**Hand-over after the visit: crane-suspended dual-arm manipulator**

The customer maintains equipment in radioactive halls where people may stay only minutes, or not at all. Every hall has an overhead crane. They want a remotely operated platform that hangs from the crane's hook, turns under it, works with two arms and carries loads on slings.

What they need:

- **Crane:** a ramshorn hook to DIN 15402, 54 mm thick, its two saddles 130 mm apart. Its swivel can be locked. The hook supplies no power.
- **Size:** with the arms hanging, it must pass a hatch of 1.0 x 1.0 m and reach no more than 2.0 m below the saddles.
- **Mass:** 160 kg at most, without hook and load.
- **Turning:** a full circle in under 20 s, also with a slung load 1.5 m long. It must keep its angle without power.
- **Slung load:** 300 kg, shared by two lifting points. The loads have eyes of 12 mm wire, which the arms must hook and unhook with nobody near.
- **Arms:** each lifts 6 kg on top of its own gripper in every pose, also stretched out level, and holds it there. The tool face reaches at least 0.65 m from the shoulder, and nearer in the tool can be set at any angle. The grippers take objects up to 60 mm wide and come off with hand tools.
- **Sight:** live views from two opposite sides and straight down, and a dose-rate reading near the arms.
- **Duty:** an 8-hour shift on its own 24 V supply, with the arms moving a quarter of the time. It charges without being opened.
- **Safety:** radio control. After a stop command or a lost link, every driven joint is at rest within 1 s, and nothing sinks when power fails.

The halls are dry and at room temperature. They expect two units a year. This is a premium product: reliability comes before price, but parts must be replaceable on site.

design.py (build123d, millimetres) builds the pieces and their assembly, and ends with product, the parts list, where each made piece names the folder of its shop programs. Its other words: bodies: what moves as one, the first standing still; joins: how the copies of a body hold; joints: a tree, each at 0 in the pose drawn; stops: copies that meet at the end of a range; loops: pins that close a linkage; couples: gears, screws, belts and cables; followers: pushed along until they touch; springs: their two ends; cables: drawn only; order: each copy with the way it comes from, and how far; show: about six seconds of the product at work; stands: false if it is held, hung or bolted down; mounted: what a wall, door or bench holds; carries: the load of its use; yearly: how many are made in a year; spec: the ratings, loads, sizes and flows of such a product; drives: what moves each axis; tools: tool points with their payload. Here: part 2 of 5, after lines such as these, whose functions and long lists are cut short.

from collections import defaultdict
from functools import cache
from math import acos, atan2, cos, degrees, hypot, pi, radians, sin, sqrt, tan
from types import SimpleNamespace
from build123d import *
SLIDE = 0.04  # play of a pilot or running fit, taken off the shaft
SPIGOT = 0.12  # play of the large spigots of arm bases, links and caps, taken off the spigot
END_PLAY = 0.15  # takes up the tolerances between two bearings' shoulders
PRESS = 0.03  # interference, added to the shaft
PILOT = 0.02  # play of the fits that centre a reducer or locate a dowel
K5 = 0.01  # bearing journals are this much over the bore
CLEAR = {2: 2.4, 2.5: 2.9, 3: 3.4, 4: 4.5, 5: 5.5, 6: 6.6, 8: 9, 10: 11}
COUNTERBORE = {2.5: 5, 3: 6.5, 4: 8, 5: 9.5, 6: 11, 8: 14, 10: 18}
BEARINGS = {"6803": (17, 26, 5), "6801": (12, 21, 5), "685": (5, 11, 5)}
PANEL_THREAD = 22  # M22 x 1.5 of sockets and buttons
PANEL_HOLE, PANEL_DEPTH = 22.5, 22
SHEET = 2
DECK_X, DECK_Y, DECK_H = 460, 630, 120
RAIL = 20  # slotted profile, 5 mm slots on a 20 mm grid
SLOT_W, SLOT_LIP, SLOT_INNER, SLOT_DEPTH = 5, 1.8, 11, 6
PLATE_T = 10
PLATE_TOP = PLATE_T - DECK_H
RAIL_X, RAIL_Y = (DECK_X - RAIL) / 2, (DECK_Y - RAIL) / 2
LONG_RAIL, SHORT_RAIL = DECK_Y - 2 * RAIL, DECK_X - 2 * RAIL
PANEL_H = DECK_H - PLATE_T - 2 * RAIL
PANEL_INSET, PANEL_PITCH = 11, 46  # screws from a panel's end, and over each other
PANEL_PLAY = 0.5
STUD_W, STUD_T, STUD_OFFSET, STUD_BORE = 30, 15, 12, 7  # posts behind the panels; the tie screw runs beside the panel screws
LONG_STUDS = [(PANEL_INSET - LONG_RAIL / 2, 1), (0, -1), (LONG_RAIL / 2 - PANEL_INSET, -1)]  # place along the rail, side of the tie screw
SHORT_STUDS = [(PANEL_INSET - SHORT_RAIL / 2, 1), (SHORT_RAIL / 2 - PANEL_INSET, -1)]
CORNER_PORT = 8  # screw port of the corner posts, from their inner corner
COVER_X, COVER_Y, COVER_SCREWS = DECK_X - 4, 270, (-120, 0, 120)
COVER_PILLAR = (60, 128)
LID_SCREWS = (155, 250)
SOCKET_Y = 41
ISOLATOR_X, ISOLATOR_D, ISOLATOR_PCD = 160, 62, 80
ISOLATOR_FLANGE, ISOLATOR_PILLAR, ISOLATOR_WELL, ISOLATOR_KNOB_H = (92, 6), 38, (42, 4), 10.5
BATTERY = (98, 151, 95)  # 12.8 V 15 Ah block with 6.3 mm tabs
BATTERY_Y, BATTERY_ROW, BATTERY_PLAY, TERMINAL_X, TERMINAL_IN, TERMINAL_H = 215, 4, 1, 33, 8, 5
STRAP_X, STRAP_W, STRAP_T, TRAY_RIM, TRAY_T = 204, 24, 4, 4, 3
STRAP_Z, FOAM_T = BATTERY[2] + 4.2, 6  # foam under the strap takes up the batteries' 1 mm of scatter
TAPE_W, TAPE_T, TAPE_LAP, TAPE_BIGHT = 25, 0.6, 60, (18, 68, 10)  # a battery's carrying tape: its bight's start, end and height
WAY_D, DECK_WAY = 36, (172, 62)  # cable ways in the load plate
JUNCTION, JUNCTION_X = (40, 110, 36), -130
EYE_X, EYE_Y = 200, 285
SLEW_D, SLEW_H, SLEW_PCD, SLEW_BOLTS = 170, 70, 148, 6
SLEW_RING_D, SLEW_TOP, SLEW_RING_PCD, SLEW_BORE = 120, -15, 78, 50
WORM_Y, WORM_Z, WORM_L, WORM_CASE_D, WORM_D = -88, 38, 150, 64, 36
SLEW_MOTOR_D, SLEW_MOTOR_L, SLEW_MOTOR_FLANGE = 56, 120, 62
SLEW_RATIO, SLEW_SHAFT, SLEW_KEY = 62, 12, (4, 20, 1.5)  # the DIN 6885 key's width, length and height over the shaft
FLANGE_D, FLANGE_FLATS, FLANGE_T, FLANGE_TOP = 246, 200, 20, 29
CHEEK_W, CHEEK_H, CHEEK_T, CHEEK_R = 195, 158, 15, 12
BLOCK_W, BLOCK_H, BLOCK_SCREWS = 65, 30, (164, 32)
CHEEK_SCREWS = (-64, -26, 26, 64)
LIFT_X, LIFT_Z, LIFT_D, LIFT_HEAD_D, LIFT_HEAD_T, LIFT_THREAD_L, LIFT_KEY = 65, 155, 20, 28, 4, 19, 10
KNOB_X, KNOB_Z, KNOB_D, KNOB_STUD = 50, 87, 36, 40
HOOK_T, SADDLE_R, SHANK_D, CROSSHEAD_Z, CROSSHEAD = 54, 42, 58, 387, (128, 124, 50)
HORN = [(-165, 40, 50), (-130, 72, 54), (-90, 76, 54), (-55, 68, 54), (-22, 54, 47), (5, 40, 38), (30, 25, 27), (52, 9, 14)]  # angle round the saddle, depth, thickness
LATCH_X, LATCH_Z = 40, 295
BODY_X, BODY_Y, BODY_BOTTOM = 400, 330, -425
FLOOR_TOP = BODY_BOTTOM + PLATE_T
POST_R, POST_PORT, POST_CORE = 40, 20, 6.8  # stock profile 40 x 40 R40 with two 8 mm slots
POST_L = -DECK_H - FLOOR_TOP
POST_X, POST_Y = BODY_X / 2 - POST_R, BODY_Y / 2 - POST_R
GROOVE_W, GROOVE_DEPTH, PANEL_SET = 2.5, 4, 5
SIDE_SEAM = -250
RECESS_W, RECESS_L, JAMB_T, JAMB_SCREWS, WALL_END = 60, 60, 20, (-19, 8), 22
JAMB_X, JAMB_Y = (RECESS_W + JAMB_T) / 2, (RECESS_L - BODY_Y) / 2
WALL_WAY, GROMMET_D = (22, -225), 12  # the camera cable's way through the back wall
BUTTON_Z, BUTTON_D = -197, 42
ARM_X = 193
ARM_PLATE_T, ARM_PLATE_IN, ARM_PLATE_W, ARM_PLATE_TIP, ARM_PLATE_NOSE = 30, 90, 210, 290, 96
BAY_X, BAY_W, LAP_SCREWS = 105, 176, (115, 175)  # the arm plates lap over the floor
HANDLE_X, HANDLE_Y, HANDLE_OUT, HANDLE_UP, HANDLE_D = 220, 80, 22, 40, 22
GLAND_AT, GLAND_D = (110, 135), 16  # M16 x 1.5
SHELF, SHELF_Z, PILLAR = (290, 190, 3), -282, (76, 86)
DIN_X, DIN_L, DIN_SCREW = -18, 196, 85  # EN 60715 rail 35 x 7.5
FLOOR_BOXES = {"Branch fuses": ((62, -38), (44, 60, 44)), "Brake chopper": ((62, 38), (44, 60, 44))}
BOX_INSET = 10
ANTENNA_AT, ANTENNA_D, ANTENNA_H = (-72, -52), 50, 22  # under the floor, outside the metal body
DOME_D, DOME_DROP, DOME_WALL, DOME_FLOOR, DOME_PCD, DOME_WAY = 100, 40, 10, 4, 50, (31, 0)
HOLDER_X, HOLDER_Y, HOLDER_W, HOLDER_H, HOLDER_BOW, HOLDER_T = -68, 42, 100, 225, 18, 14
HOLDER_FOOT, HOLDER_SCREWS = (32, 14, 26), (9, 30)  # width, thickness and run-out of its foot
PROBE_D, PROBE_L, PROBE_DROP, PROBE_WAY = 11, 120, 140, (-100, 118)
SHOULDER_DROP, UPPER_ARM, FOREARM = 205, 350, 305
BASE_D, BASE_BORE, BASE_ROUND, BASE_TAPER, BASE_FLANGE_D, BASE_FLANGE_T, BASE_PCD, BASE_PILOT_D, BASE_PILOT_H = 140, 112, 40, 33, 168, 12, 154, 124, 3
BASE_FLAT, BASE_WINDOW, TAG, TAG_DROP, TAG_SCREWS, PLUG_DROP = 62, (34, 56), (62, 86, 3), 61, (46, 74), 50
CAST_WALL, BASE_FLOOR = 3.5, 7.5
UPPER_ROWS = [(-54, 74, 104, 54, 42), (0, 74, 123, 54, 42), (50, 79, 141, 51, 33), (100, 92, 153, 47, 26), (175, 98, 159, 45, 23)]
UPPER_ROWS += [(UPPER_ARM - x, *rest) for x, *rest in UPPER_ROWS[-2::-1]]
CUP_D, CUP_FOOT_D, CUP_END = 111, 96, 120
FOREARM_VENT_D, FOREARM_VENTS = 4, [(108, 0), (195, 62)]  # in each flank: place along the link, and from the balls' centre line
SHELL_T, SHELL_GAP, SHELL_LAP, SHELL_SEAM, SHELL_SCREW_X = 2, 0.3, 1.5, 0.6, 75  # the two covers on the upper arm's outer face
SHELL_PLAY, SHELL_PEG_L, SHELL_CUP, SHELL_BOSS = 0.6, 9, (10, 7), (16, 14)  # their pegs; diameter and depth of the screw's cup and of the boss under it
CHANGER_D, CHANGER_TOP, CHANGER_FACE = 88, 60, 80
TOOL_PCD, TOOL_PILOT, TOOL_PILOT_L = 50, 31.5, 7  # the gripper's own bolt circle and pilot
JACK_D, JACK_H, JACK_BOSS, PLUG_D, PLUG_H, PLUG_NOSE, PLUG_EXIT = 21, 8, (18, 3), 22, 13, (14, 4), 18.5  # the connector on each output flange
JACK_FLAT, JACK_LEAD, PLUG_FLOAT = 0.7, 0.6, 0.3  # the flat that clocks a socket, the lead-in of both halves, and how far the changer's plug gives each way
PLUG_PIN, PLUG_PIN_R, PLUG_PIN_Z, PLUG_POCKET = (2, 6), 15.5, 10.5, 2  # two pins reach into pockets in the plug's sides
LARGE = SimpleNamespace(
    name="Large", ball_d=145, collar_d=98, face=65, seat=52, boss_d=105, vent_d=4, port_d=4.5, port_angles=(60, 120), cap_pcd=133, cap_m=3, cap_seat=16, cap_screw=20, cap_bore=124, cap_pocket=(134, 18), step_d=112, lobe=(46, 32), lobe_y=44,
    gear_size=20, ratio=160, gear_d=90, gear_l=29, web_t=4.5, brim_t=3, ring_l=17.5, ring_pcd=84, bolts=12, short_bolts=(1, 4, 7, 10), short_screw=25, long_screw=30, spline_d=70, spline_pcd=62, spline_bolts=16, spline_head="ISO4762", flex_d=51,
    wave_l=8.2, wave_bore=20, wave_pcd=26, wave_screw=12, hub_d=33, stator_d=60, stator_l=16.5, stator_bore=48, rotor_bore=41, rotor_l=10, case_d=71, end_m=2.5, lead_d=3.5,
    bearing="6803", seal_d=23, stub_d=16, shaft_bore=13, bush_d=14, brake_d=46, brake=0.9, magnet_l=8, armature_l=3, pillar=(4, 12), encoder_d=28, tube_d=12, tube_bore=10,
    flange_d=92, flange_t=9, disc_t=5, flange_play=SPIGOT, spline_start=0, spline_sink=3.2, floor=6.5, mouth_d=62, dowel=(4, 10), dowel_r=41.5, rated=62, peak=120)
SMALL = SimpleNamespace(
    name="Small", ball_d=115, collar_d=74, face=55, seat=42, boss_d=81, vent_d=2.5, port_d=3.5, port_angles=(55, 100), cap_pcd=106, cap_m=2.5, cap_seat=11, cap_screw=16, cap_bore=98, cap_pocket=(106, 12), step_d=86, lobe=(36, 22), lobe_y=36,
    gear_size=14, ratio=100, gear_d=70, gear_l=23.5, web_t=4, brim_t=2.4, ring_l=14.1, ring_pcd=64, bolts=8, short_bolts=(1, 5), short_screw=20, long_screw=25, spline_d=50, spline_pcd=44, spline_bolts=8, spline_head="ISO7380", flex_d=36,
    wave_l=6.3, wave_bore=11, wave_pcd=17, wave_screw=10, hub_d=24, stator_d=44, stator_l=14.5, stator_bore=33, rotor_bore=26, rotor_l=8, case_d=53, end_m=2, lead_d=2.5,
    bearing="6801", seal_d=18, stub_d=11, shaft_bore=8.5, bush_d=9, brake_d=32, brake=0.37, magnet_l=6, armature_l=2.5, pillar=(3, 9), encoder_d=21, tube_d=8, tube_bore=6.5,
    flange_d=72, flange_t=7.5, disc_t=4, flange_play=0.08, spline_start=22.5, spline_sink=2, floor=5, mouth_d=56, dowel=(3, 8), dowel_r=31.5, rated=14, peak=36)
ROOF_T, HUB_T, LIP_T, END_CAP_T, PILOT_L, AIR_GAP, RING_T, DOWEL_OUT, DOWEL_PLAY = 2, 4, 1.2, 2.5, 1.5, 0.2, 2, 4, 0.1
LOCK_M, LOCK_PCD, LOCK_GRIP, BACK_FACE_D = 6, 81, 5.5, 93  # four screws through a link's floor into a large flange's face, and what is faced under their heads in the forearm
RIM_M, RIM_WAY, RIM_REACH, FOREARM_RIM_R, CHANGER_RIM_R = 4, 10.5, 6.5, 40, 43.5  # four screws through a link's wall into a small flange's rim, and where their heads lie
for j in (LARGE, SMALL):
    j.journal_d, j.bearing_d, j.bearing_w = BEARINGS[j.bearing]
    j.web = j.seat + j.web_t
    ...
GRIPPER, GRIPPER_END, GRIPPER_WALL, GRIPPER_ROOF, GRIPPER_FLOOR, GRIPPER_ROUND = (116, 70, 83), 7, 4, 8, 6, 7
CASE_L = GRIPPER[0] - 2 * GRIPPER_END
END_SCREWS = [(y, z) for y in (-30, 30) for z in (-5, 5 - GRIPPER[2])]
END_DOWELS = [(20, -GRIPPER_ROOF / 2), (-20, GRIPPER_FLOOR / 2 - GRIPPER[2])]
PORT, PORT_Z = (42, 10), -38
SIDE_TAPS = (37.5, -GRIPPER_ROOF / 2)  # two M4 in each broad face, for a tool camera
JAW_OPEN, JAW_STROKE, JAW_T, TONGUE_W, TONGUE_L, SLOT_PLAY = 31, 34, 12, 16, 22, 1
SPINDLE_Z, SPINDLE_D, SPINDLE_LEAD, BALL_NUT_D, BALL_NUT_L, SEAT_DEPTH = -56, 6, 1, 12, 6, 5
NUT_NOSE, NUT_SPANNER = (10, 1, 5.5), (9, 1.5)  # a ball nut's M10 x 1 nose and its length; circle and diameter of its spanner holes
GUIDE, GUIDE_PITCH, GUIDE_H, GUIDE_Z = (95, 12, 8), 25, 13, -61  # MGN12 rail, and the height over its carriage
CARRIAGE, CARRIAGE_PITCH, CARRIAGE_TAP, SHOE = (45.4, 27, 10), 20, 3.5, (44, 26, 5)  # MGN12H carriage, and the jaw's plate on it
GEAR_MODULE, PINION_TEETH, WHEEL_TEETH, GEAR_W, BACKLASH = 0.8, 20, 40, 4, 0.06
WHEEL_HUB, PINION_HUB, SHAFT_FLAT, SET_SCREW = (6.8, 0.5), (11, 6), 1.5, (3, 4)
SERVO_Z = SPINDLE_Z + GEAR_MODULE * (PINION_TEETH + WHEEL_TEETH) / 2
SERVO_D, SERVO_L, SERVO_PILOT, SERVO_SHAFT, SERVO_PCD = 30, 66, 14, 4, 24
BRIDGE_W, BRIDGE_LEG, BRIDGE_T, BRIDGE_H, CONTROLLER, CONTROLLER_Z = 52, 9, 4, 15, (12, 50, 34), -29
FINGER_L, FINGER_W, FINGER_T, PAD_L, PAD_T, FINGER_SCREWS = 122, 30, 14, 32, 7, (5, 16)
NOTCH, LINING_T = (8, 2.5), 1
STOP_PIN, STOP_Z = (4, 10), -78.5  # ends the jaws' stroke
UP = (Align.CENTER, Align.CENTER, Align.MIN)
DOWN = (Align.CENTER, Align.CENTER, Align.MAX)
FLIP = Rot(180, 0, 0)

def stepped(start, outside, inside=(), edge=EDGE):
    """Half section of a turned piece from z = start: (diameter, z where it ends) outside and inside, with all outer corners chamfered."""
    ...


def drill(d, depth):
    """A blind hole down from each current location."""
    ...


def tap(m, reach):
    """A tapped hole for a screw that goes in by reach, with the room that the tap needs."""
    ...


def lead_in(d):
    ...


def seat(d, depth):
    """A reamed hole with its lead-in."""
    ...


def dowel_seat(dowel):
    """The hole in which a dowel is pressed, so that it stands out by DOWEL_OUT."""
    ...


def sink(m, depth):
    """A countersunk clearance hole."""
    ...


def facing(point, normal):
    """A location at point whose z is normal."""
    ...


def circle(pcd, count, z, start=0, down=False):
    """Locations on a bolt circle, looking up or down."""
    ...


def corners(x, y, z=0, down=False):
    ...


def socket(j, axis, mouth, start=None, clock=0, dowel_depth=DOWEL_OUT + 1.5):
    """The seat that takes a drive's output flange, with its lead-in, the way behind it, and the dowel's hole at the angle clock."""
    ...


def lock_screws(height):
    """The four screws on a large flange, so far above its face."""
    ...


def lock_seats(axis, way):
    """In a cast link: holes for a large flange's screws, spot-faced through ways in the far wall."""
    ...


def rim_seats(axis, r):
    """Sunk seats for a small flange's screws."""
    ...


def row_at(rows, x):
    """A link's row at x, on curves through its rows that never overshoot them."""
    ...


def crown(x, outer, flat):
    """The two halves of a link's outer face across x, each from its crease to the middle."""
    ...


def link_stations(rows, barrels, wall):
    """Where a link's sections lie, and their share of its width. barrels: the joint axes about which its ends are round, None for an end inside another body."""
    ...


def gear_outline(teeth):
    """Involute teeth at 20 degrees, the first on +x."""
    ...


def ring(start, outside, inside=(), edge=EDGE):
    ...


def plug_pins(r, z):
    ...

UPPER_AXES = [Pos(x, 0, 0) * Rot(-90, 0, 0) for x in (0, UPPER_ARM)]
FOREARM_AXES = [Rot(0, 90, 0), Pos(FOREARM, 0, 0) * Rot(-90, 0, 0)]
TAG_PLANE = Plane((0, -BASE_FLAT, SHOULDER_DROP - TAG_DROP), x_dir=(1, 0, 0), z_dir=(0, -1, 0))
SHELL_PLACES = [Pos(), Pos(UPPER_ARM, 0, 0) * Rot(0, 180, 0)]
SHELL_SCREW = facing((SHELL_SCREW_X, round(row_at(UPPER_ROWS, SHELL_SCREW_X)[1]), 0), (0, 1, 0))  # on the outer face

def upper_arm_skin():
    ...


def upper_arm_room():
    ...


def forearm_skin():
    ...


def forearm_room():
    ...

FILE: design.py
def make_upper_arm():
    """x runs from the shoulder to the elbow, y away from the balls."""
    with BuildPart() as arm:
        add(upper_arm_skin())
        add(upper_arm_room(), mode=Mode.SUBTRACT)
        for axis, clock in zip(UPPER_AXES, (180, 0)):
            socket(LARGE, axis, (LARGE.mouth_d, LARGE.floor + 2), clock=clock, dowel_depth=LARGE.floor + 0.5)
            lock_seats(axis, 50)
        with Locations(*[place * SHELL_SCREW for place in SHELL_PLACES]):
            drill(*SHELL_CUP)
            drill(3, SHELL_BOSS[1] + 1)
    return arm.part


def shell_layer(top, bottom):
    """What lies between two depths under the upper arm's outer face."""
    sections = []
    for x, share in link_stations(UPPER_ROWS, (0, UPPER_ARM), 0):
        _, outer, _, flat = row_at(UPPER_ROWS, x)
        over, under = crown(x, outer - top, flat * share), crown(x, outer - bottom, (flat + SHELL_LAP) * share)
        sides = [Edge.make_line(a @ 0, b @ 0) for a, b in zip(over, under)]
        sections.append(Wire([*over, sides[1], *under[::-1], sides[0]]))
    return Solid.make_loft(sections)


def make_arm_cover():
    """Half of the upper arm's outer face. It hides the ways to the flange's screws; a peg stands in two of them, and a screw holds it by its cup."""
    pegs = [(UPPER_AXES[0] * place).position for place in lock_screws(0)[1:3]]
    with BuildPart() as cover:
        with Locations(*[facing((peg.X, round(row_at(UPPER_ROWS, peg.X)[1]), peg.Z), (0, 1, 0)) for peg in pegs]):
            Cylinder((COUNTERBORE[LOCK_M] - SHELL_PLAY) / 2, 2 * SHELL_PEG_L)
        with Locations(SHELL_SCREW):
            Cylinder((SHELL_CUP[0] - SHELL_PLAY) / 2, 2 * SHELL_CUP[1])
        add(shell_layer(SHELL_T / 2, 2 * SHELL_PEG_L), mode=Mode.INTERSECT)
        add(shell_layer(0, SHELL_T))
        split(bisect_by=Plane.YZ.offset((UPPER_ARM - SHELL_SEAM) / 2), keep=Keep.BOTTOM)
        with Locations(SHELL_SCREW * Pos(0, 0, SHELL_T - SHELL_CUP[1])):
            drill(CLEAR[3], SHELL_T)
            Cylinder(COUNTERBORE[3] / 2, SHELL_CUP[1], align=UP, mode=Mode.SUBTRACT)
    return cover.part


def make_forearm():
    """x runs from the elbow to the wrist, y away from the wrist ball."""
    with BuildPart() as arm:
        add(forearm_skin())
        add(forearm_room(), mode=Mode.SUBTRACT)
        for j, axis, clock in zip((LARGE, SMALL), FOREARM_AXES, (90, 0)):
            socket(j, axis, (j.mouth_d, j.floor + 2), clock=clock, dowel_depth=j.floor + 0.5)
        with Locations(FOREARM_AXES[0] * Pos(0, 0, LARGE.flange_top + LOCK_GRIP)):
            Cylinder(BACK_FACE_D / 2, LARGE.floor, align=UP, mode=Mode.SUBTRACT)
        lock_seats(FOREARM_AXES[0], 80)
        rim_seats(FOREARM_AXES[1], FOREARM_RIM_R)
        with Locations(*FOREARM_VENTS):
            Cylinder(FOREARM_VENT_D / 2, CUP_D, mode=Mode.SUBTRACT)
    return arm.part


@cache
def arm_base_blank():
    """A flanged cup that narrows toward the shoulder ball; heights count from the ball's centre."""
    top, r, shoulder = SHOULDER_DROP + BASE_PILOT_H, BASE_D / 2, LARGE.face + BASE_TAPER
    with BuildPart() as base:
        revolve(stepped(LARGE.face, [(BASE_D, SHOULDER_DROP - BASE_FLANGE_T), (BASE_FLANGE_D, SHOULDER_DROP), (BASE_PILOT_D - SPIGOT, top)], edge=0.8))
        with BuildSketch(Plane.XZ):
            with BuildLine():
                taper = RadiusArc((r, shoulder), (r - BASE_ROUND + sqrt(BASE_ROUND ** 2 - BASE_TAPER ** 2), LARGE.face), BASE_ROUND)
                Polyline(taper @ 1, (r + 1, LARGE.face), (r + 1, shoulder), taper @ 0)
            make_face()
        revolve(mode=Mode.SUBTRACT)
        with Locations((0, 0, top)):
            drill(BASE_BORE, top - LARGE.flange_top - BASE_FLOOR)
    return base.part


def make_arm_base():
    with BuildPart() as base:
        add(arm_base_blank())
        socket(LARGE, Pos(), (LARGE.mouth_d, BASE_FLOOR))
        with Locations(*lock_screws(BASE_FLOOR)):
            drill(CLEAR[LOCK_M], BASE_FLOOR)
        with BuildSketch(TAG_PLANE):
            Rectangle(BASE_D, TAG[1] + 1)
        extrude(amount=BASE_D / 2, mode=Mode.SUBTRACT)
        with BuildSketch(TAG_PLANE):
            RectangleRounded(*BASE_WINDOW, 7)
        extrude(amount=-15, mode=Mode.SUBTRACT)
        with Locations(*[TAG_PLANE.location * place for place in corners(TAG_SCREWS[0] / 2, TAG_SCREWS[1] / 2)]):
            tap(3, 5)
        with Locations(*circle(BASE_PCD, 4, SHOULDER_DROP, 45)):
            drill(CLEAR[6], BASE_FLANGE_T)
        with Locations((BASE_PCD / 2, 0, SHOULDER_DROP)):
            drill(LARGE.dowel[0] + DOWEL_PLAY, DOWEL_OUT + 1.5)
    return base.part


def make_connector_plate():
    with BuildPart() as plate:
        with BuildSketch():
            RectangleRounded(TAG[0], TAG[1], 3)
            with GridLocations(*TAG_SCREWS, 2, 2):
                Circle(CLEAR[3] / 2, mode=Mode.SUBTRACT)
            with Locations((0, TAG_DROP - PLUG_DROP)):
                Circle(PANEL_HOLE / 2, mode=Mode.SUBTRACT)
        extrude(amount=TAG[2])
    return plate.part


def make_tool_changer():
    """The tool's half of a manual changer; the wrist's flange is the other half. It stays on the gripper, and four screws in its side free the tool.

    Its plug floats in the bore on two pins, which clock it to the dowel. Heights count from the wrist's centre.
    """
    end = CHANGER_FACE + TOOL_PILOT_L
    with BuildPart() as changer:
        revolve(stepped(CHANGER_TOP, [(CHANGER_D, CHANGER_FACE - 4), (CHANGER_D - 4, CHANGER_FACE), (TOOL_PILOT - SLIDE, end)], edge=0.8))
        socket(SMALL, Pos(), (PLUG_D + 2 * PLUG_FLOAT, end - SMALL.flange_top), CHANGER_TOP, dowel_depth=CHANGER_FACE - SMALL.flange_top)  # the dowel's hole goes through
        rim_seats(Pos(), CHANGER_RIM_R)
        with Locations((0, 0, end)):
            lead_in(PLUG_D + 2 * PLUG_FLOAT)
        with Locations(*plug_pins(TOOL_PILOT / 2, SMALL.flange_top)):
            drill(*PLUG_PIN)
        with Locations(*circle(TOOL_PCD, 4, SMALL.flange_top, 45, down=True)):
            sink(6, CHANGER_FACE - SMALL.flange_top)
        with Locations((TOOL_PCD / 2, 0, CHANGER_FACE)):
            Hole((LARGE.dowel[0] + DOWEL_PLAY) / 2)
    return changer.part


# ================================================================ gripper
GRIPPER_ENDS = [Rot(0, 0, turn) * Plane((-CASE_L / 2, 0, 0), x_dir=(0, -1, 0), z_dir=(-1, 0, 0)).location for turn in (0, 180)]
GUIDE_SEAT = Plane((0, GRIPPER[1] / 2 - GRIPPER_WALL, GUIDE_Z), x_dir=(1, 0, 0), z_dir=(0, -1, 0)).location  # on the wall; the other rail lies opposite
GUIDE_HOLES = [Pos(k * GUIDE_PITCH / 2, 0, 0) * FLIP for k in (-3, -1, 1, 3)]
GUIDE_SCREWS = [Rot(0, 0, turn) * GUIDE_SEAT * hole * Pos(0, 0, GRIPPER_WALL) for turn in (0, 180) for hole in GUIDE_HOLES[::3]]
CARRIAGE_SEAT = Pos(-JAW_STROKE / 2, 0, 0) * GUIDE_SEAT  # under a jaw that is shut
CARRIAGE_HOLES = corners(CARRIAGE_PITCH / 2, CARRIAGE_PITCH / 2, GUIDE_H)


def make_gripper_case():
    length, width, height = GRIPPER
    with BuildPart() as case:
        with BuildSketch(Plane.YZ):
            with Locations((0, -height / 2)):
                RectangleRounded(width, height, 1.5)
            with Locations((0, (GRIPPER_FLOOR - GRIPPER_ROOF - height) / 2)):
                RectangleRounded(width - 2 * GRIPPER_WALL, height - GRIPPER_ROOF - GRIPPER_FLOOR, GRIPPER_ROUND, mode=Mode.SUBTRACT)
            with Locations((0, -height)):
                Rectangle(TONGUE_W + SLOT_PLAY, 3 * GRIPPER_FLOOR, mode=Mode.SUBTRACT)
        extrude(amount=CASE_L / 2, both=True)
        seat(TOOL_PILOT, GRIPPER_ROOF)
        with Locations((TOOL_PCD / 2, 0, 0)):
            dowel_seat(LARGE.dowel)
        with Locations(*circle(TOOL_PCD, 4, 0, 45)):
            drill(6, GRIPPER_ROOF)
        with Locations(*[facing((side * CASE_L / 2, y, z), (side, 0, 0)) for side in (-1, 1) for y, z in END_SCREWS]):
            tap(3, 5)
        with Locations(*[end * Pos(*at) for end in GRIPPER_ENDS for at in END_DOWELS]):
            dowel_seat(SMALL.dowel)
        with Locations(*GUIDE_SCREWS):
            sink(4, GRIPPER_WALL)
        with Locations(*[facing((way * SIDE_TAPS[0], side * width / 2, SIDE_TAPS[1]), (0, side, 0)) for way in (-1, 1) for side in (-1, 1)]):
            tap(4, 6)
    return case.part


@cache
def gripper_end():
    """An end plate, inner face at z = 0 and x along the gripper's y: seats for the spindle's bearing, which slides in and is shut in by the two plates, for the case's dowels and for a stop pin."""
    with BuildPart() as end:
        with BuildSketch():
            with Locations((0, -GRIPPER[2] / 2)):
                RectangleRounded(GRIPPER[1], GRIPPER[2], 1.5)
        extrude(amount=GRIPPER_END)
        with Locations(Pos(0, SPINDLE_Z, 0) * FLIP):
            seat(BEARINGS["685"][1], SEAT_DEPTH + END_PLAY / 2)
            drill(8.5, SEAT_DEPTH + 0.5)
        with Locations(*[Pos(*at) * FLIP for at in END_DOWELS]):
            seat(SMALL.dowel[0] + PILOT, DOWEL_OUT + 1)
        with Locations(Pos(0, STOP_Z, 0) * FLIP):
            seat(STOP_PIN[0], SEAT_DEPTH + 0.6)
        with Locations(*[(y, z, GRIPPER_END) for y, z in END_SCREWS]):
            sink(3, GRIPPER_END)
    return end.part


BRIDGE_SCREWS = [(side * (BRIDGE_W - BRIDGE_LEG) / 2, SERVO_Z) for side in (-1, 1)]
BRIDGE_DOWELS = [(side * (BRIDGE_W - BRIDGE_LEG) / 2, side * SERVO_D / 3) for side in (-1, 1)]  # from the motor's axis
CONTROLLER_SCREWS = [(side * 19, CONTROLLER_Z + 10) for side in (-1, 1)]


def make_motor_end():
    with BuildPart() as end:
        add(gripper_end())
        with Locations(*[(y, z, GRIPPER_END) for y, z in BRIDGE_SCREWS]):
            sink(3, GRIPPER_END)
        with Locations(*[Pos(0, SERVO_Z) * FLIP * Pos(*at) for at in BRIDGE_DOWELS]):
            seat(SMALL.dowel[0] + PILOT, DOWEL_OUT + 1)
    return end.part


def make_port_end():
    with BuildPart() as end:
        add(gripper_end())
        with Locations(*[(y, z, GRIPPER_END) for y, z in CONTROLLER_SCREWS]):
            sink(3, GRIPPER_END)
        with BuildSketch():
            with Locations((0, PORT_Z)):
                SlotOverall(*PORT)
        extrude(amount=GRIPPER_END, mode=Mode.SUBTRACT)
    return end.part


def make_motor_bridge():
    """Stands on the end plate at z = 0, astride the pinion."""
    with BuildPart() as bridge:
        with BuildSketch():
            RectangleRounded(BRIDGE_W, SERVO_D, 3)
        extrude(amount=BRIDGE_H)
        Box(BRIDGE_W - 2 * BRIDGE_LEG, SERVO_D, BRIDGE_H - BRIDGE_T, align=UP, mode=Mode.SUBTRACT)
        with Locations((0, 0, BRIDGE_H)):
            seat(SERVO_PILOT, BRIDGE_T)
        with Locations(*[Pos(*at) * FLIP for at in BRIDGE_DOWELS]):
            dowel_seat(SMALL.dowel)
        with GridLocations(SERVO_PCD, 1, 2, 1):
            Hole(CLEAR[3] / 2)
        with Locations(*[Pos(y, 0) * FLIP for y, _ in BRIDGE_SCREWS]):
            tap(3, 16 - GRIPPER_END)
    return bridge.part


def gear_blank(teeth, bore, hub):
    return ring(-hub[1], [(hub[0], 0), (GEAR_MODULE * (teeth + 2), GEAR_W)], [(bore, GEAR_W)], 0)


def gear(teeth, bore, hub):
    with BuildPart() as part:
        extrude(gear_outline(teeth), GEAR_W)
        Cylinder(hub[0] / 2, hub[1], align=DOWN)
        Hole(bore / 2)
    return part.part


def make_spindle_wheel():
    """Its hub bears on the bearing's inner ring."""
    return gear(WHEEL_TEETH, BEARINGS["685"][0], WHEEL_HUB)


SET_SCREW_PLACE = facing((0, PINION_HUB[0] / 2, -PINION_HUB[1] / 2), (0, 1, 0))


def make_motor_pinion():
    """A set screw in its hub bears on the flat of the motor's shaft."""
    with BuildPart() as pinion:
        add(gear(PINION_TEETH, SERVO_SHAFT, PINION_HUB))
        with Locations(SET_SCREW_PLACE):
            drill(SET_SCREW[0], PINION_HUB[0] / 2)
    return pinion.part


def make_set_screw():
    m, length = SET_SCREW
    with BuildPart() as screw:
        revolve(stepped(-length, [(m, 0)], edge=0.5))
        with BuildSketch():
            RegularPolygon(m / 4, 6, major_radius=False)
        extrude(amount=-m / 2, mode=Mode.SUBTRACT)
    return screw.part


def make_jaw():
    """Drawn shut. Its shoe is screwed on a ball carriage and reaches past the other jaw; the nut is screwed in against a shoulder; the tongue passes the case's slot and carries the finger."""
    (length, height, thickness), tongue = SHOE, TONGUE_W / 2
    top, low, side, end = GUIDE_Z + height / 2, GUIDE_Z - height / 2, GUIDE_SEAT.position.Y - GUIDE_H, -GRIPPER[2] - TONGUE_L
    with BuildPart() as jaw:
        with BuildSketch(Plane.YZ.offset(JAW_T)) as block:
            Polygon((-tongue, top), (-tongue, end), (tongue, end), (tongue, low), (side, low), (side, top), align=None)
            fillet(block.vertices().filter_by(lambda v: abs(v.X - tongue) < 0.01 and v.Y > end + 1), 3.3)
        extrude(amount=0.3 - JAW_T)
        with BuildSketch(Plane.YZ.offset(JAW_T)):
            with Locations((side - thickness / 2, GUIDE_Z)):
                Rectangle(thickness, height)
        extrude(amount=-length)
        with Locations(*[CARRIAGE_SEAT * hole * FLIP for hole in CARRIAGE_HOLES]):
            Cylinder(CLEAR[3] / 2, thickness, align=DOWN, mode=Mode.SUBTRACT)
        with Locations(facing((0.3, 0, SPINDLE_Z), (-1, 0, 0))):
            seat(BALL_NUT_D, BALL_NUT_L)
            drill(NUT_NOSE[0], JAW_T)
        with Locations(*[facing((JAW_T, 0, -GRIPPER[2] - z), (1, 0, 0)) for z in FINGER_SCREWS]):
            Hole(2)
    return jaw.part


LINING_L = (PAD_L - NOTCH[0]) / 2


def make_finger():
    """Drawn shut, z = 0 at the case's underside; the pad has a notch for round work, and a rubber lining on each side of it."""
    back, tip, face = PAD_T + FINGER_T, -FINGER_L, LINING_T
    notch = (face + NOTCH[1], tip + PAD_L / 2)
    with BuildPart() as finger:
        with BuildSketch(Plane.XZ) as side:
            inner = [(JAW_T, -TONGUE_L - 3.5), (PAD_T, tip + PAD_L + PAD_T), notch]
            Polygon((JAW_T, -0.5), inner[0], (PAD_T, -TONGUE_L - 3.5), inner[1], (face, tip + PAD_L), (face, tip + PAD_L - LINING_L), notch, (face, tip + LINING_L), (face, tip), (back - 5, tip), (back, tip + 5), (back, -0.5), align=None)
            fillet(side.vertices().filter_by(lambda v: (round(v.X, 1), round(v.Y, 1)) in inner), 3.3)
        extrude(amount=FINGER_W / 2, both=True)
        with Locations(*[facing((back, 0, -z), (1, 0, 0)) for z in FINGER_SCREWS]):
            CounterBoreHole(CLEAR[4] / 2, COUNTERBORE[4] / 2, 4)
    return finger.part


def make_finger_lining():
    with BuildPart() as lining:
        Box(LINING_T, FINGER_W, LINING_L, align=(Align.MIN, Align.CENTER, Align.MIN))
    return lining.part


def guide_section(play):
    """The rail with its two ball tracks."""
    _, width, height = GUIDE
    with BuildSketch(Plane.YZ) as section:
        Rectangle(width + play, height + play / 2, align=(Align.CENTER, Align.MIN))
        with Locations(*[(side * (width + play) / 2, height - 2.5) for side in (-1, 1)]):
            Circle(1.2, mode=Mode.SUBTRACT)
    return section.sketch


def make_guide_rail():
    """Tapped from below."""
    with BuildPart() as guide:
        extrude(guide_section(0), GUIDE[0] / 2, both=True)
        with Locations(*GUIDE_HOLES):
            drill(4, GUIDE[2])
    return guide.part


def make_guide_carriage():
    """Its balls are drawn as two ribs."""
    with BuildPart() as carriage:
        with Locations((0, 0, GUIDE_H)):
            Box(*CARRIAGE, align=DOWN)
        extrude(guide_section(2 * SLIDE), CARRIAGE[0], both=True, mode=Mode.SUBTRACT)
        with Locations(*CARRIAGE_HOLES):
            drill(3, CARRIAGE_TAP)
    return carriage.part

def make_ball_screw():
    """Right-handed toward +z, left-handed toward -z."""
    end, journal = CASE_L / 2 + SEAT_DEPTH, BEARINGS["685"][0]
    return ring(-end, [(journal + K5 / 2, -CASE_L / 2), (journal + PRESS, GEAR_W + 0.5 - CASE_L / 2), (SPINDLE_D, CASE_L / 2), (journal + K5 / 2, end)], edge=0.2)


def make_ball_nut():
    """With a threaded nose, which carries the grip, and two holes for a face spanner."""
    d, _, length = NUT_NOSE
    shoulder = 0.3 + BALL_NUT_L
    with BuildPart() as nut:
        revolve(stepped(0.3, [(BALL_NUT_D - SLIDE, shoulder), (d, shoulder + length)], [(SPINDLE_D + 0.06, shoulder + length)]))
        with Locations(*circle(NUT_SPANNER[0], 2, 0.3, down=True)):
            drill(NUT_SPANNER[1], NUT_SPANNER[1])
    return nut.part


def make_gripper_motor():
    """With its brake and encoder; the face at z = 0, the can toward +z."""
    with BuildPart() as motor:
        revolve(stepped(-2, [(SERVO_PILOT - SLIDE, 0), (SERVO_D, SERVO_L - 22), (SERVO_D - 2, SERVO_L)], edge=0.5))
        with Locations((0, 0, SERVO_L - 5)):
            drill(SERVO_SHAFT + 0.1, SERVO_L)
        with Locations(*circle(SERVO_PCD, 2, 0, down=True)):
            drill(3, 6)
    return motor.part


def make_gripper_shaft():
    with BuildPart() as shaft:
        revolve(stepped(0.3 - BRIDGE_H, [(SERVO_SHAFT - SLIDE, SERVO_L - 5.1)], edge=0.2))
        with Locations((0, -SHAFT_FLAT, -3)):
            Box(SERVO_SHAFT, SERVO_SHAFT, BRIDGE_H, align=(Align.CENTER, Align.MAX, Align.MAX), mode=Mode.SUBTRACT)
    return shaft.part


def make_gripper_controller():
    """Against the end plate at z = 0; its service port stands in the plate's slot."""
    depth, width, height = CONTROLLER
    with BuildPart() as box:
        with Locations((0, CONTROLLER_Z)):
            Box(width, height, depth, align=DOWN)
        with BuildSketch():
            with Locations((0, PORT_Z)):
                SlotOverall(PORT[0] - 1, PORT[1] - 1)
        extrude(amount=GRIPPER_END - 2)
        with Locations((8, PORT_Z, GRIPPER_END - 2)):
            Box(12, 4.5, 8, align=DOWN, mode=Mode.SUBTRACT)
        with Locations(*CONTROLLER_SCREWS):
            drill(3, 9)
    return box.part


# ================================================================ hook adapter
BLOCK_Y = BLOCK_W / 2


def make_cheek():
    """Flat, inner face at z = 0, y up from the flange."""
    with BuildPart() as cheek:
        with BuildSketch() as outline:
            Rectangle(CHEEK_W, CHEEK_H, align=(Align.CENTER, Align.MIN))
            fillet(outline.vertices().group_by(Axis.Y)[-1], CHEEK_R)
        extrude(amount=CHEEK_T)
        with Locations(*[(x, LIFT_Z - FLANGE_TOP, CHEEK_T) for x in (-LIFT_X, LIFT_X)]):
            Hole(LIFT_D / 2)
        with Locations(*[(x, KNOB_Z - FLANGE_TOP, CHEEK_T) for x in (-KNOB_X, KNOB_X)]):
            Hole(5)
        with Locations(*[(x, BLOCK_H / 2, CHEEK_T) for x in CHEEK_SCREWS]):
            CounterBoreHole(CLEAR[8] / 2, COUNTERBORE[8] / 2, 7)
    return cheek.part


def make_adapter_block():
    with BuildPart() as block:
        Box(CHEEK_W, BLOCK_W, BLOCK_H, align=UP)
        with Locations(*corners(BLOCK_SCREWS[0] / 2, BLOCK_SCREWS[1] / 2, BLOCK_H)):
            CounterBoreHole(CLEAR[10] / 2, COUNTERBORE[10] / 2, 11)
        with Locations(*[facing((x, side * BLOCK_Y, BLOCK_H / 2), (0, side, 0)) for x in CHEEK_SCREWS for side in (-1, 1)]):
            tap(8, 17)
    return block.part


LIFT_GRIP = BLOCK_W + 2 * CHEEK_T
LIFT_SHOULDER = -LIFT_GRIP - 0.4  # the nut tightens on the shoulder, and so doesn't draw the cheeks together
LIFT_END = LIFT_SHOULDER - 3.5 - LIFT_THREAD_L


def lifting_pin_section():
    return stepped(LIFT_END, [(16, LIFT_SHOULDER - 3.5), (13, LIFT_SHOULDER), (LIFT_D - SLIDE, 0), (LIFT_HEAD_D, LIFT_HEAD_T)], edge=0.8)


def make_lifting_pin():
    """Lies in the hook's saddle; M16 end with a relief, and a hexagon socket to hold it by."""
    with BuildPart() as pin:
        revolve(lifting_pin_section())
        with Locations((0, 0, LIFT_HEAD_T)):
            drill(LIFT_KEY, 12)
        with BuildSketch(Plane.XY.offset(LIFT_HEAD_T)):
            RegularPolygon(LIFT_KEY / 2 + 0.05, 6, major_radius=False)
        extrude(amount=-8, mode=Mode.SUBTRACT)
    return pin.part


def round_flange_section():
    under = FLANGE_TOP - FLANGE_T
    return stepped(SLEW_TOP - 4, [(SLEW_BORE - SLIDE, SLEW_TOP), (SLEW_RING_D, under), (FLANGE_D, FLANGE_TOP)], edge=1)


def make_round_flange():
    with BuildPart() as flange:
        revolve(round_flange_section())
        Box(FLANGE_FLATS, 2 * FLANGE_D, FLANGE_D, mode=Mode.INTERSECT)
        with Locations(*circle(SLEW_RING_PCD, SLEW_BOLTS, FLANGE_TOP)):
            CounterBoreHole(CLEAR[8] / 2, COUNTERBORE[8] / 2, 9)
        with Locations(*corners(BLOCK_SCREWS[0] / 2, BLOCK_SCREWS[1] / 2, FLANGE_TOP)):
            Hole(5)
    return flange.part


def make_star_knob():
    with BuildPart() as knob:
        with BuildSketch(Plane.XY.offset(9)) as star:
            Circle(KNOB_D / 2)
            with PolarLocations(KNOB_D / 2 + 2.5, 7):
                Circle(5.5, mode=Mode.SUBTRACT)
            fillet(star.vertices(), 2)
        extrude(amount=13)
        Cylinder(9, 23.5, align=UP)
        Cylinder(5, KNOB_STUD, align=DOWN)
    return knob.part


def bowl(centre, rows, radius):
    """A hook's bend about centre, lofted through ellipses; radius gives the middle of a section from its depth."""
    sections = []
    for angle, depth, thickness in rows:
        out = Vector(cos(radians(angle)), 0, sin(radians(angle)))
        plane = Plane(Vector(centre) + out * radius(depth), x_dir=out, z_dir=out.cross(Vector(0, 1, 0)))
        points = [(depth / 2 * cos(k * pi / 6), thickness / 2 * sin(k * pi / 6)) for k in range(12)]
        sections.append(Wire([Edge.make_spline([plane.from_local_coords(p) for p in points], periodic=True, parameters=list(range(13)))]))
    return Solid.make_loft(sections)


SADDLE_Z = LIFT_Z - (LIFT_D - SLIDE) / 2 + SADDLE_R


def make_crane_hook():
    """The crane's ramshorn hook, DIN 15402, with the lugs of its latches."""
    horn = bowl((LIFT_X, 0, SADDLE_Z), HORN, lambda depth: SADDLE_R + depth / 2)
    with BuildPart() as hook:
        add([horn, mirror(horn, Plane.YZ, mode=Mode.PRIVATE)])
        with Locations((0, 0, KNOB_Z + 10)):
            Cylinder(SHANK_D / 2, CROSSHEAD_Z - KNOB_Z - 10, align=UP)
            Box(2 * KNOB_X + 20, HOOK_T, 46)
        with Locations(*[Pos(x, 0, LATCH_Z) * Rot(90, 0, 0) for x in (-LATCH_X, LATCH_X)]):
            Cylinder(13, 22)
        with Locations(*[Pos(x, 0, LIFT_Z) * Rot(90, 0, 0) for x in (-LIFT_X, LIFT_X)]):
            Hole((LIFT_D - SLIDE) / 2 + 0.01)
    return hook.part


def make_hook_latch():
    """From its lug at the origin down to the horn's tip."""
    with BuildPart() as latch:
        with BuildSketch(Plane.XZ):
            Circle(12)
            Polygon((11, 5), (-6, -10), (36, -68), (44, -67), align=None)
        extrude(amount=14, both=True)
        with BuildSketch(Plane.XZ):
            Circle(13.2)
            Polygon((6, 2), (-20, -10), (27, -70), (40.5, -67), align=None)
        extrude(amount=11, both=True, mode=Mode.SUBTRACT)
        with Locations(*[facing((0, y, 0), (0, y, 0)) for y in (-14, 14)]):
            Cylinder(7, 5, align=UP)
    return latch.part


def make_crosshead():
    """The hook's crosshead with its trunnions, nut and locking plate."""
    length, width, height = CROSSHEAD
    with BuildPart() as head:
        Box(length, width, height, align=UP)
        with Locations(Pos(0, 0, height / 2) * Rot(0, 90, 0)):
            Cylinder(22.5, length + 56)
        with Locations((0, 0, height)):
            Cylinder(57, 58, align=UP)
        with Locations((0, 0, height + 58)):
            Cylinder(24, 5, align=UP)
            Box(18, 100, 7, align=UP)
            with GridLocations(1, 76, 1, 2):
                Cylinder(8, 14, align=UP)
    return head.part


# ================================================================ slewing drive
SLEW_BOLT_PLACES = circle(SLEW_PCD, SLEW_BOLTS, 0, down=True)
WORM_AXIS = Pos(0, WORM_Y, WORM_Z) * Rot(0, 90, 0)
SLEW_MOTOR_BOLTS = [WORM_AXIS * place for place in corners(25, 25, WORM_L / 2)]
SLEW_WHEEL_D = 2 * -WORM_Y - WORM_D - 0.4


def make_slew_housing():
    """Stands on the load plate at z = 0."""
    with BuildPart() as housing:
        Cylinder(SLEW_D / 2, SLEW_H, align=UP)
        with Locations(WORM_AXIS):
            Cylinder(WORM_CASE_D / 2, WORM_L)
            with Locations((0, 0, WORM_L / 2)):
                Box(SLEW_MOTOR_FLANGE, SLEW_MOTOR_FLANGE, 14, align=DOWN)
                drill(20.05, WORM_L - 10)
            Cylinder(WORM_D / 2 + 0.3, 60.2, mode=Mode.SUBTRACT)
        revolve(stepped(0, [(SLEW_RING_D - 20, 19.95), (SLEW_WHEEL_D + 0.1, 56.05), (SLEW_RING_D + 0.1, SLEW_H)], edge=0), mode=Mode.SUBTRACT)
        with Locations(*SLEW_BOLT_PLACES):
            drill(10, 18)
        with Locations(*SLEW_MOTOR_BOLTS):
            drill(5, 12)
    return housing.part


def make_slew_ring():
    """Worm wheel and ball ring in one; teeth and balls aren't drawn."""
    top = SLEW_TOP - PLATE_TOP
    with BuildPart() as wheel:
        revolve(stepped(20, [(SLEW_WHEEL_D, 56), (SLEW_RING_D, top)], [(SLEW_BORE, top)], edge=1))
        with Locations(*circle(SLEW_RING_PCD, SLEW_BOLTS, top)):
            drill(8, 20)
    return wheel.part


def make_slew_worm():
    end, (width, _, height) = WORM_L / 2 - 4, SLEW_KEY
    with BuildPart() as worm:
        revolve(stepped(10.2 - WORM_L / 2, [(20, -30), (WORM_D, 30), (20, end)], [(4, end - 24), (SLEW_SHAFT, end)]))
        with Locations((0, 0, end)):
            Box(SLEW_SHAFT / 2 + height + 0.3, width, 24, align=(Align.MIN, Align.CENTER, Align.MAX), mode=Mode.SUBTRACT)
    return worm.part


def make_slew_motor():
    """Planetary gearmotor with encoder; its face at z = 0."""
    with BuildPart() as motor:
        Box(SLEW_MOTOR_FLANGE, SLEW_MOTOR_FLANGE, 8, align=UP)
        revolve(stepped(-3, [(20, 0), (SLEW_MOTOR_D, SLEW_MOTOR_L - 20), (SLEW_MOTOR_D - 8, SLEW_MOTOR_L)], edge=1))
        with Locations((0, 0, 40)):
            drill(SLEW_SHAFT + 0.1, 43)
        with Locations(*corners(25, 25)):
            Hole(CLEAR[5] / 2)
    return motor.part


def make_slew_motor_shaft():
    """With its key."""
    width, length, height = SLEW_KEY
    with BuildPart() as shaft:
        revolve(stepped(-28, [(SLEW_SHAFT - SLIDE, 39.9)]))
        with BuildSketch(Plane.YZ):
            with Locations((0, -16)):
                SlotOverall(length, width - SLIDE, rotation=90)
        extrude(amount=SLEW_SHAFT / 2 + height)
    return shaft.part


# ================================================================ deck
SIDES = [(Rot(0, 0, turn) * Pos(0, RAIL_X, 0), "Long", LONG_STUDS) for turn in (-90, 90)] + [(Rot(0, 0, turn) * Pos(0, RAIL_Y, 0), "Short", SHORT_STUDS) for turn in (0, 180)]  # x along, y outward
HALVES = [Pos(), Rot(0, 0, 180)]
TIE_SCREWS = [side * Pos(x + way * STUD_OFFSET, 0, 0) for side, _, studs in SIDES for x, way in studs]
CORNER_SCREWS = corners(DECK_X / 2 - RAIL + CORNER_PORT, DECK_Y / 2 - RAIL + CORNER_PORT, down=True)
POST_SCREWS = corners(POST_X + POST_PORT, POST_Y + POST_PORT)
JAMB_SCREW_PLACES = [half * Pos(x, JAMB_Y + y, 0) for half in HALVES for x in (-JAMB_X, JAMB_X) for y in JAMB_SCREWS]
ISOLATOR_FEET = [Pos(0, y, 0) for y in (-ISOLATOR_PILLAR, ISOLATOR_PILLAR)]
JUNCTION_SCREWS = [Pos(0, y, 0) * FLIP for y in (-40, 40)]
RAIL_SCREWS = sorted({*COVER_SCREWS, *LID_SCREWS, *(-y for y in LID_SCREWS)})


def load_plate_outline():
    with BuildSketch() as outline:
        RectangleRounded(DECK_X, DECK_Y, RAIL)
        with Locations(*[half * Pos(*DECK_WAY) for half in HALVES]):
            Circle(WAY_D / 2, mode=Mode.SUBTRACT)
    return outline.sketch


def make_load_plate():
    """Takes the slung load from the eye nuts straight to the slewing drive, at half its yield with 300 kg; z = 0 is its top."""
    with BuildPart() as plate:
        extrude(load_plate_outline(), -PLATE_T)
        with Locations(*TIE_SCREWS, *corners(STRAP_X, BATTERY_Y), *corners(*COVER_PILLAR), *[Pos(ISOLATOR_X, 0) * place for place in ISOLATOR_FEET]):
            Hole(2.5)
        with Locations(*corners(EYE_X, EYE_Y), *POST_SCREWS):
            sink(8, PLATE_T)
        with Locations(*JAMB_SCREW_PLACES, *[Pos(0, 0, -PLATE_T) * place for place in CORNER_SCREWS]):
            sink(5, PLATE_T)
        with Locations(*SLEW_BOLT_PLACES):
            Hole(CLEAR[10] / 2)
        with Locations(*[Pos(JUNCTION_X, 0, 0) * place for place in JUNCTION_SCREWS]):
            Hole(CLEAR[4] / 2)
    return plate.part


def rail_section():
    """Slots in the top and inner faces; the faces that show are closed."""
    with BuildSketch() as section:
        RectangleRounded(RAIL, RAIL, 1.5)
        lip, floor = RAIL / 2 - SLOT_LIP, RAIL / 2 - SLOT_DEPTH
        half = [(SLOT_W / 2, RAIL / 2), (SLOT_W / 2, lip), (SLOT_INNER / 2, lip), (SLOT_INNER / 2, lip - 1.2), (SLOT_W / 2, floor)]
        for turn in (0, 90):
            Polygon(*[(-x, y) for x, y in half], *half[::-1], align=None, rotation=turn, mode=Mode.SUBTRACT)
    return section.sketch


def rail(length, studs, cover_screws):
    with BuildPart() as part:
        extrude(Plane.YZ * rail_section(), length / 2, both=True)
        with Locations(*[(x + way * STUD_OFFSET, 0, RAIL / 2) for x, way in studs]):
            CounterBoreHole(CLEAR[5] / 2, COUNTERBORE[5] / 2, SLOT_DEPTH + 0.5)
        for x in cover_screws:
            with Locations((x, 0, RAIL / 2 - SLOT_DEPTH)):
                drill(4, RAIL - SLOT_DEPTH)
    return part.part


def make_long_rail():
    return rail(LONG_RAIL, LONG_STUDS, RAIL_SCREWS)


def make_short_rail():
    return rail(SHORT_RAIL, SHORT_STUDS, ())


def deck_corner_section():
    with BuildSketch() as section:
        Circle(RAIL)
        Rectangle(RAIL, RAIL, align=Align.MIN, mode=Mode.INTERSECT)
        fillet(section.vertices(), 1)
    return section.sketch


def make_deck_corner():
    with BuildPart() as post:
        extrude(deck_corner_section(), -PLATE_TOP)
        with Locations(Pos(CORNER_PORT, CORNER_PORT, 0) * FLIP):
            tap(5, 15)
    return post.part


STUD_FACE = RAIL / 2 - SHEET


def make_panel_stud():
    """Stands between two rails behind a panel, on the tie screw that holds them to the load plate."""
    with BuildPart() as stud:
        with Locations((STUD_OFFSET / 2 - 1, STUD_FACE - STUD_T / 2, 0)):
            Box(STUD_W, STUD_T, PANEL_H)
        with Locations((STUD_OFFSET, 0, 0)):
            Hole(STUD_BORE / 2)
        with Locations(*[facing((0, STUD_FACE, z), (0, 1, 0)) for z in (-PANEL_PITCH / 2, PANEL_PITCH / 2)]):
            drill(4, STUD_T)
    return stud.part


def sheet(width, height, holes, thickness=SHEET, corner=1.5):
    """A flat panel about the origin; holes: (diameter, places)."""
    with BuildPart() as panel:
        with BuildSketch():
            RectangleRounded(width, height, corner)
            for d, places in holes:
                with Locations(*places):
                    Circle(d / 2, mode=Mode.SUBTRACT)
        extrude(amount=thickness)
    return panel.part


def panel_screws(studs):
    return [(x, y) for x, _ in studs for y in (-PANEL_PITCH / 2, PANEL_PITCH / 2)]


def make_long_panel():
    return sheet(LONG_RAIL - PANEL_PLAY, PANEL_H - PANEL_PLAY, [(CLEAR[4], panel_screws(LONG_STUDS)), (PANEL_HOLE, [(-SOCKET_Y, 0), (SOCKET_Y, 0)])])


def make_short_panel():
    return sheet(SHORT_RAIL - PANEL_PLAY, PANEL_H - PANEL_PLAY, [(CLEAR[4], panel_screws(SHORT_STUDS))])


ISOLATOR_SCREWS = circle(ISOLATOR_PCD, 4, 0, 45)
LID_L = (DECK_Y - COVER_Y) / 2 - 8
LID_Y = (COVER_Y + LID_L) / 2 + 1
LID_HOLES = [(x, y - LID_Y) for x in (-RAIL_X, RAIL_X) for y in LID_SCREWS]


def cover_half(holes):
    """The top cover is in halves, which lift by 7 and slide out under the flange while the robot hangs."""
    fixings = [(CLEAR[4], [(RAIL_X, y) for y in COVER_SCREWS]), (CLEAR[5], [(COVER_PILLAR[0], way * COVER_PILLAR[1]) for way in (-1, 1)])]
    with BuildPart() as cover:
        with BuildSketch():
            with Locations((PANEL_PLAY / 2, 0)):
                RectangleRounded((COVER_X - PANEL_PLAY) / 2, COVER_Y, 1.5, align=(Align.MIN, Align.CENTER))
            Circle(SLEW_RING_D / 2 + 2, mode=Mode.SUBTRACT)
            for d, places in fixings + holes:
                with Locations(*places):
                    Circle(d / 2, mode=Mode.SUBTRACT)
        extrude(amount=SHEET)
    return cover.part


def make_fuse_cover():
    return cover_half([])


def make_isolator_cover():
    return cover_half([(CLEAR[4], [Pos(ISOLATOR_X, 0) * place for place in ISOLATOR_SCREWS]), (ISOLATOR_D + 0.5, [(ISOLATOR_X, 0)])])


def make_battery_lid():
    return sheet(COVER_X, LID_L, [(CLEAR[4], LID_HOLES)], corner=12)


def make_battery_tray():
    """A frame round one row of batteries"""
    with BuildPart() as tray:
        with BuildSketch():
            RectangleRounded(SHORT_RAIL - 1, BATTERY[1] + 2 * TRAY_RIM, 2)
            Rectangle(BATTERY_ROW * (BATTERY[0] + BATTERY_PLAY) + BATTERY_PLAY, BATTERY[1] + 2 * BATTERY_PLAY, mode=Mode.SUBTRACT)
            with GridLocations(2 * STRAP_X, 1, 2, 1):
                Circle(CLEAR[5] / 2, mode=Mode.SUBTRACT)
        extrude(amount=TRAY_T)
    return tray.part


def make_battery_strap():
    return sheet(SHORT_RAIL - 1, STRAP_W, [(CLEAR[5], [(-STRAP_X, 0), (STRAP_X, 0)])], STRAP_T, 3)


def make_strap_spacer():
    return ring(0, [(10, STRAP_Z - TRAY_T)], [(5.3, STRAP_Z - TRAY_T)], 0)


def make_foam_strip():
    with BuildPart() as strip:
        Box(BATTERY_ROW * BATTERY[0], STRAP_W, FOAM_T, align=DOWN)
    return strip.part


def make_battery():
    """Its two tabs lie on top and point to -y."""
    with BuildPart() as battery:
        with BuildSketch():
            RectangleRounded(BATTERY[0], BATTERY[1], 3)
        extrude(amount=BATTERY[2])
        chamfer(battery.edges().group_by(Axis.Z)[-1], 1.5)
        for x in (-TERMINAL_X, TERMINAL_X):
            with Locations((x, TERMINAL_IN - BATTERY[1] / 2, BATTERY[2] + TERMINAL_H)):
                Box(6.3, 12, 0.8, align=(Align.CENTER, Align.MIN, Align.MAX))
                with Locations((0, 12, 0)):
                    Box(8, 5, TERMINAL_H, align=DOWN)
    return battery.part


def make_carrying_tape():
    """Stuck on both ends of a battery; it passes under the strap, and its bight takes two fingers."""
    (start, end, rise), half, top = TAPE_BIGHT, BATTERY[1] / 2, BATTERY[2]
    with BuildPart() as tape:
        with BuildSketch(Plane.YZ):
            for out, mode in ((TAPE_T, Mode.ADD), (0, Mode.SUBTRACT)):
                side, level, slant = half + out, top + out, out * tan(pi / 8)
                bight = [(end + slant, level), (end - rise + slant, level + rise), (start + rise - slant, level + rise), (start - slant, level)]
                Polygon((-side, top - TAPE_LAP), (side, top - TAPE_LAP), (side, level), *bight, (-side, level), align=None, mode=mode)
        extrude(amount=TAPE_W / 2, both=True)
    return tape.part


def unit_box(size, screws):
    """A bought case that stands on z = 0, with M4 holes in its underside."""
    with BuildPart() as box:
        with BuildSketch():
            RectangleRounded(size[0], size[1], 3)
        extrude(amount=size[2])
        chamfer(box.edges().group_by(Axis.Z)[-1], 1.5)
        with Locations(*screws):
            drill(4, 12)
    return box.part


def make_junction_block():
    return unit_box(JUNCTION, JUNCTION_SCREWS)


def make_isolator():
    """Under the cover at z = 0; its bezel stands through, with the knob sunk in a well."""
    (flange_d, flange_t), (well_d, well) = ISOLATOR_FLANGE, ISOLATOR_WELL
    with BuildPart() as switch:
        revolve(stepped(-45, [(50, -flange_t), (flange_d, 0), (ISOLATOR_D, SHEET + 0.5)], [(0, -well), (well_d, SHEET + 0.5)]))
        with Locations(*ISOLATOR_SCREWS):
            drill(4, flange_t)
        with Locations(*ISOLATOR_FEET):
            sink(5, flange_t)
    return switch.part


def make_isolator_knob():
    with BuildPart() as knob:
        Cylinder(20, 1.5, align=UP)
        with BuildSketch():
            SlotOverall(38, 9)
        extrude(amount=ISOLATOR_KNOB_H)
    return knob.part


def panel_shank():
    """What lies behind the panel on every socket and button: M22 x 1.5 and the terminals."""
    Cylinder(PANEL_THREAD / 2, 12, align=DOWN)
    Cylinder(9, PANEL_DEPTH, align=DOWN)


def make_network_socket():
    with BuildPart() as jack:
        with BuildSketch():
            RectangleRounded(27, 31, 3)
        extrude(amount=3)
        panel_shank()
        with Locations((0, 0, 3)):
            Box(12, 10, 13, align=DOWN, mode=Mode.SUBTRACT)
    return jack.part


def make_charging_socket():
    with BuildPart() as jack:
        revolve(stepped(0, [(26, 2), (19, 5)], [(14, 5)]))
        panel_shank()
    return jack.part


def make_stop_button():
    with BuildPart() as button:
        revolve(stepped(0, [(30, 7), (BUTTON_D, 17), (BUTTON_D - 12, 19)], edge=2))
        panel_shank()
    return button.part


def make_arm_socket():
    """M23 power and bus socket."""
    with BuildPart() as jack:
        revolve(stepped(0, [(28, 4), (23, 14)], [(18, 14)]))
        panel_shank()
    return jack.part


PLUG_REACH, PLUG_ELBOW = 30, 32


def make_arm_plug():
    """Angled M23 plug; the cable leaves toward +x."""
    with BuildPart() as plug:
        revolve(stepped(4.5, [(27, 20), (22, PLUG_REACH + 10)], edge=1))
        with Locations(Pos(0, 0, PLUG_REACH) * Rot(0, 90, 0)):
            Cylinder(9, PLUG_ELBOW, align=UP)
        with Locations((0, 0, 14)):
            drill(23, 10)
    return plug.part


def make_panel_nut():
    with BuildPart() as nut:
        with BuildSketch():
            RegularPolygon(13, 6, major_radius=False)
            Circle(PANEL_THREAD / 2, mode=Mode.SUBTRACT)
        extrude(amount=4)
    return nut.part


def make_cable_gland():
    with BuildPart() as gland:
        with BuildSketch():
            RegularPolygon(10, 6, major_radius=False)
        extrude(amount=4)
        revolve(stepped(-8, [(GLAND_D, 7), (19, 22)], edge=1))
        Hole(4.25)
    return gland.part


# ================================================================ body
LAP_PLACES = [Pos(x, y, 0) * FLIP for x in LAP_SCREWS for y in (-(BAY_W + ARM_PLATE_W) / 4, (BAY_W + ARM_PLATE_W) / 4)]
DIN_PLACES = [Pos(DIN_X, y, 0) for y in (-DIN_SCREW, DIN_SCREW)]
DOME_PLACES = circle(DOME_D - DOME_WALL, 3, 0, 60)
HOLDER_PLACES = corners(*HOLDER_SCREWS)
BASE_DOWEL = Pos(ARM_X + BASE_PCD / 2, 0, 0) * FLIP
HANDLE_PLACES = [Pos(0, y, 0) * FLIP for y in (-HANDLE_Y, HANDLE_Y)]
WALL_SCREWS = [(x, z) for x in (-JAMB_X, JAMB_X) for z in (WALL_END, POST_L - WALL_END)]
SIDE_PANELS = {"Upper side panel": (SIDE_SEAM, -DECK_H), "Lower side panel": (BODY_BOTTOM + ARM_PLATE_T, SIDE_SEAM)}  # from and to
POST_MIDDLE = FLOOR_TOP + POST_L / 2
GROOVE_Y = BODY_Y / 2 - PANEL_SET + SHEET / 2


def box_screws(size):
    return [Pos(way * (size[0] / 2 - BOX_INSET), way * (size[1] / 2 - BOX_INSET), 0) * FLIP for way in (-1, 1)]


FLOOR_BOX_SCREWS = [Pos(*at) * place for at, size in FLOOR_BOXES.values() for place in box_screws(size)]


def floor_outline():
    with BuildSketch() as outline:
        RectangleRounded(BODY_X, BODY_Y, POST_R)
        with GridLocations(BODY_X, 1, 2, 1):
            RectangleRounded(BODY_X - 2 * BAY_X + 1, BAY_W + 1, 6.5, mode=Mode.SUBTRACT)
        fillet(outline.vertices().filter_by(lambda v: abs(v.X) > POST_X and abs(v.Y) < POST_Y - 1), 7)
        with GridLocations(1, BODY_Y, 1, 2):
            RectangleRounded(RECESS_W + 6, 2 * RECESS_L, 3, mode=Mode.SUBTRACT)
        with Locations(DOME_WAY, PROBE_WAY):
            Circle(GROMMET_D / 2, mode=Mode.SUBTRACT)
    return outline.sketch


def make_floor_plate():
    """z = 0 is its underside."""
    with BuildPart() as floor:
        extrude(floor_outline(), PLATE_T)
        with Locations(*[place * FLIP for place in POST_SCREWS]):
            sink(8, PLATE_T)
        with Locations(*[place * FLIP for place in JAMB_SCREW_PLACES]):
            sink(5, PLATE_T)
        with Locations(*[half * place for half in HALVES for place in LAP_PLACES]):
            sink(6, PLATE_T)
        with Locations(*[Pos(0, 0, PLATE_T) * place for place in DOME_PLACES + [Pos(HOLDER_X, HOLDER_Y) * p for p in HOLDER_PLACES]]):
            sink(4, PLATE_T)
        with Locations(*FLOOR_BOX_SCREWS):
            sink(4, PLATE_T)
        with Locations(*corners(*PILLAR), *DIN_PLACES):
            Hole(2.5)
        with Locations(*[half * Pos(*GLAND_AT) for half in HALVES], Pos(*ANTENNA_AT)):
            Hole(GLAND_D / 2)
    return floor.part
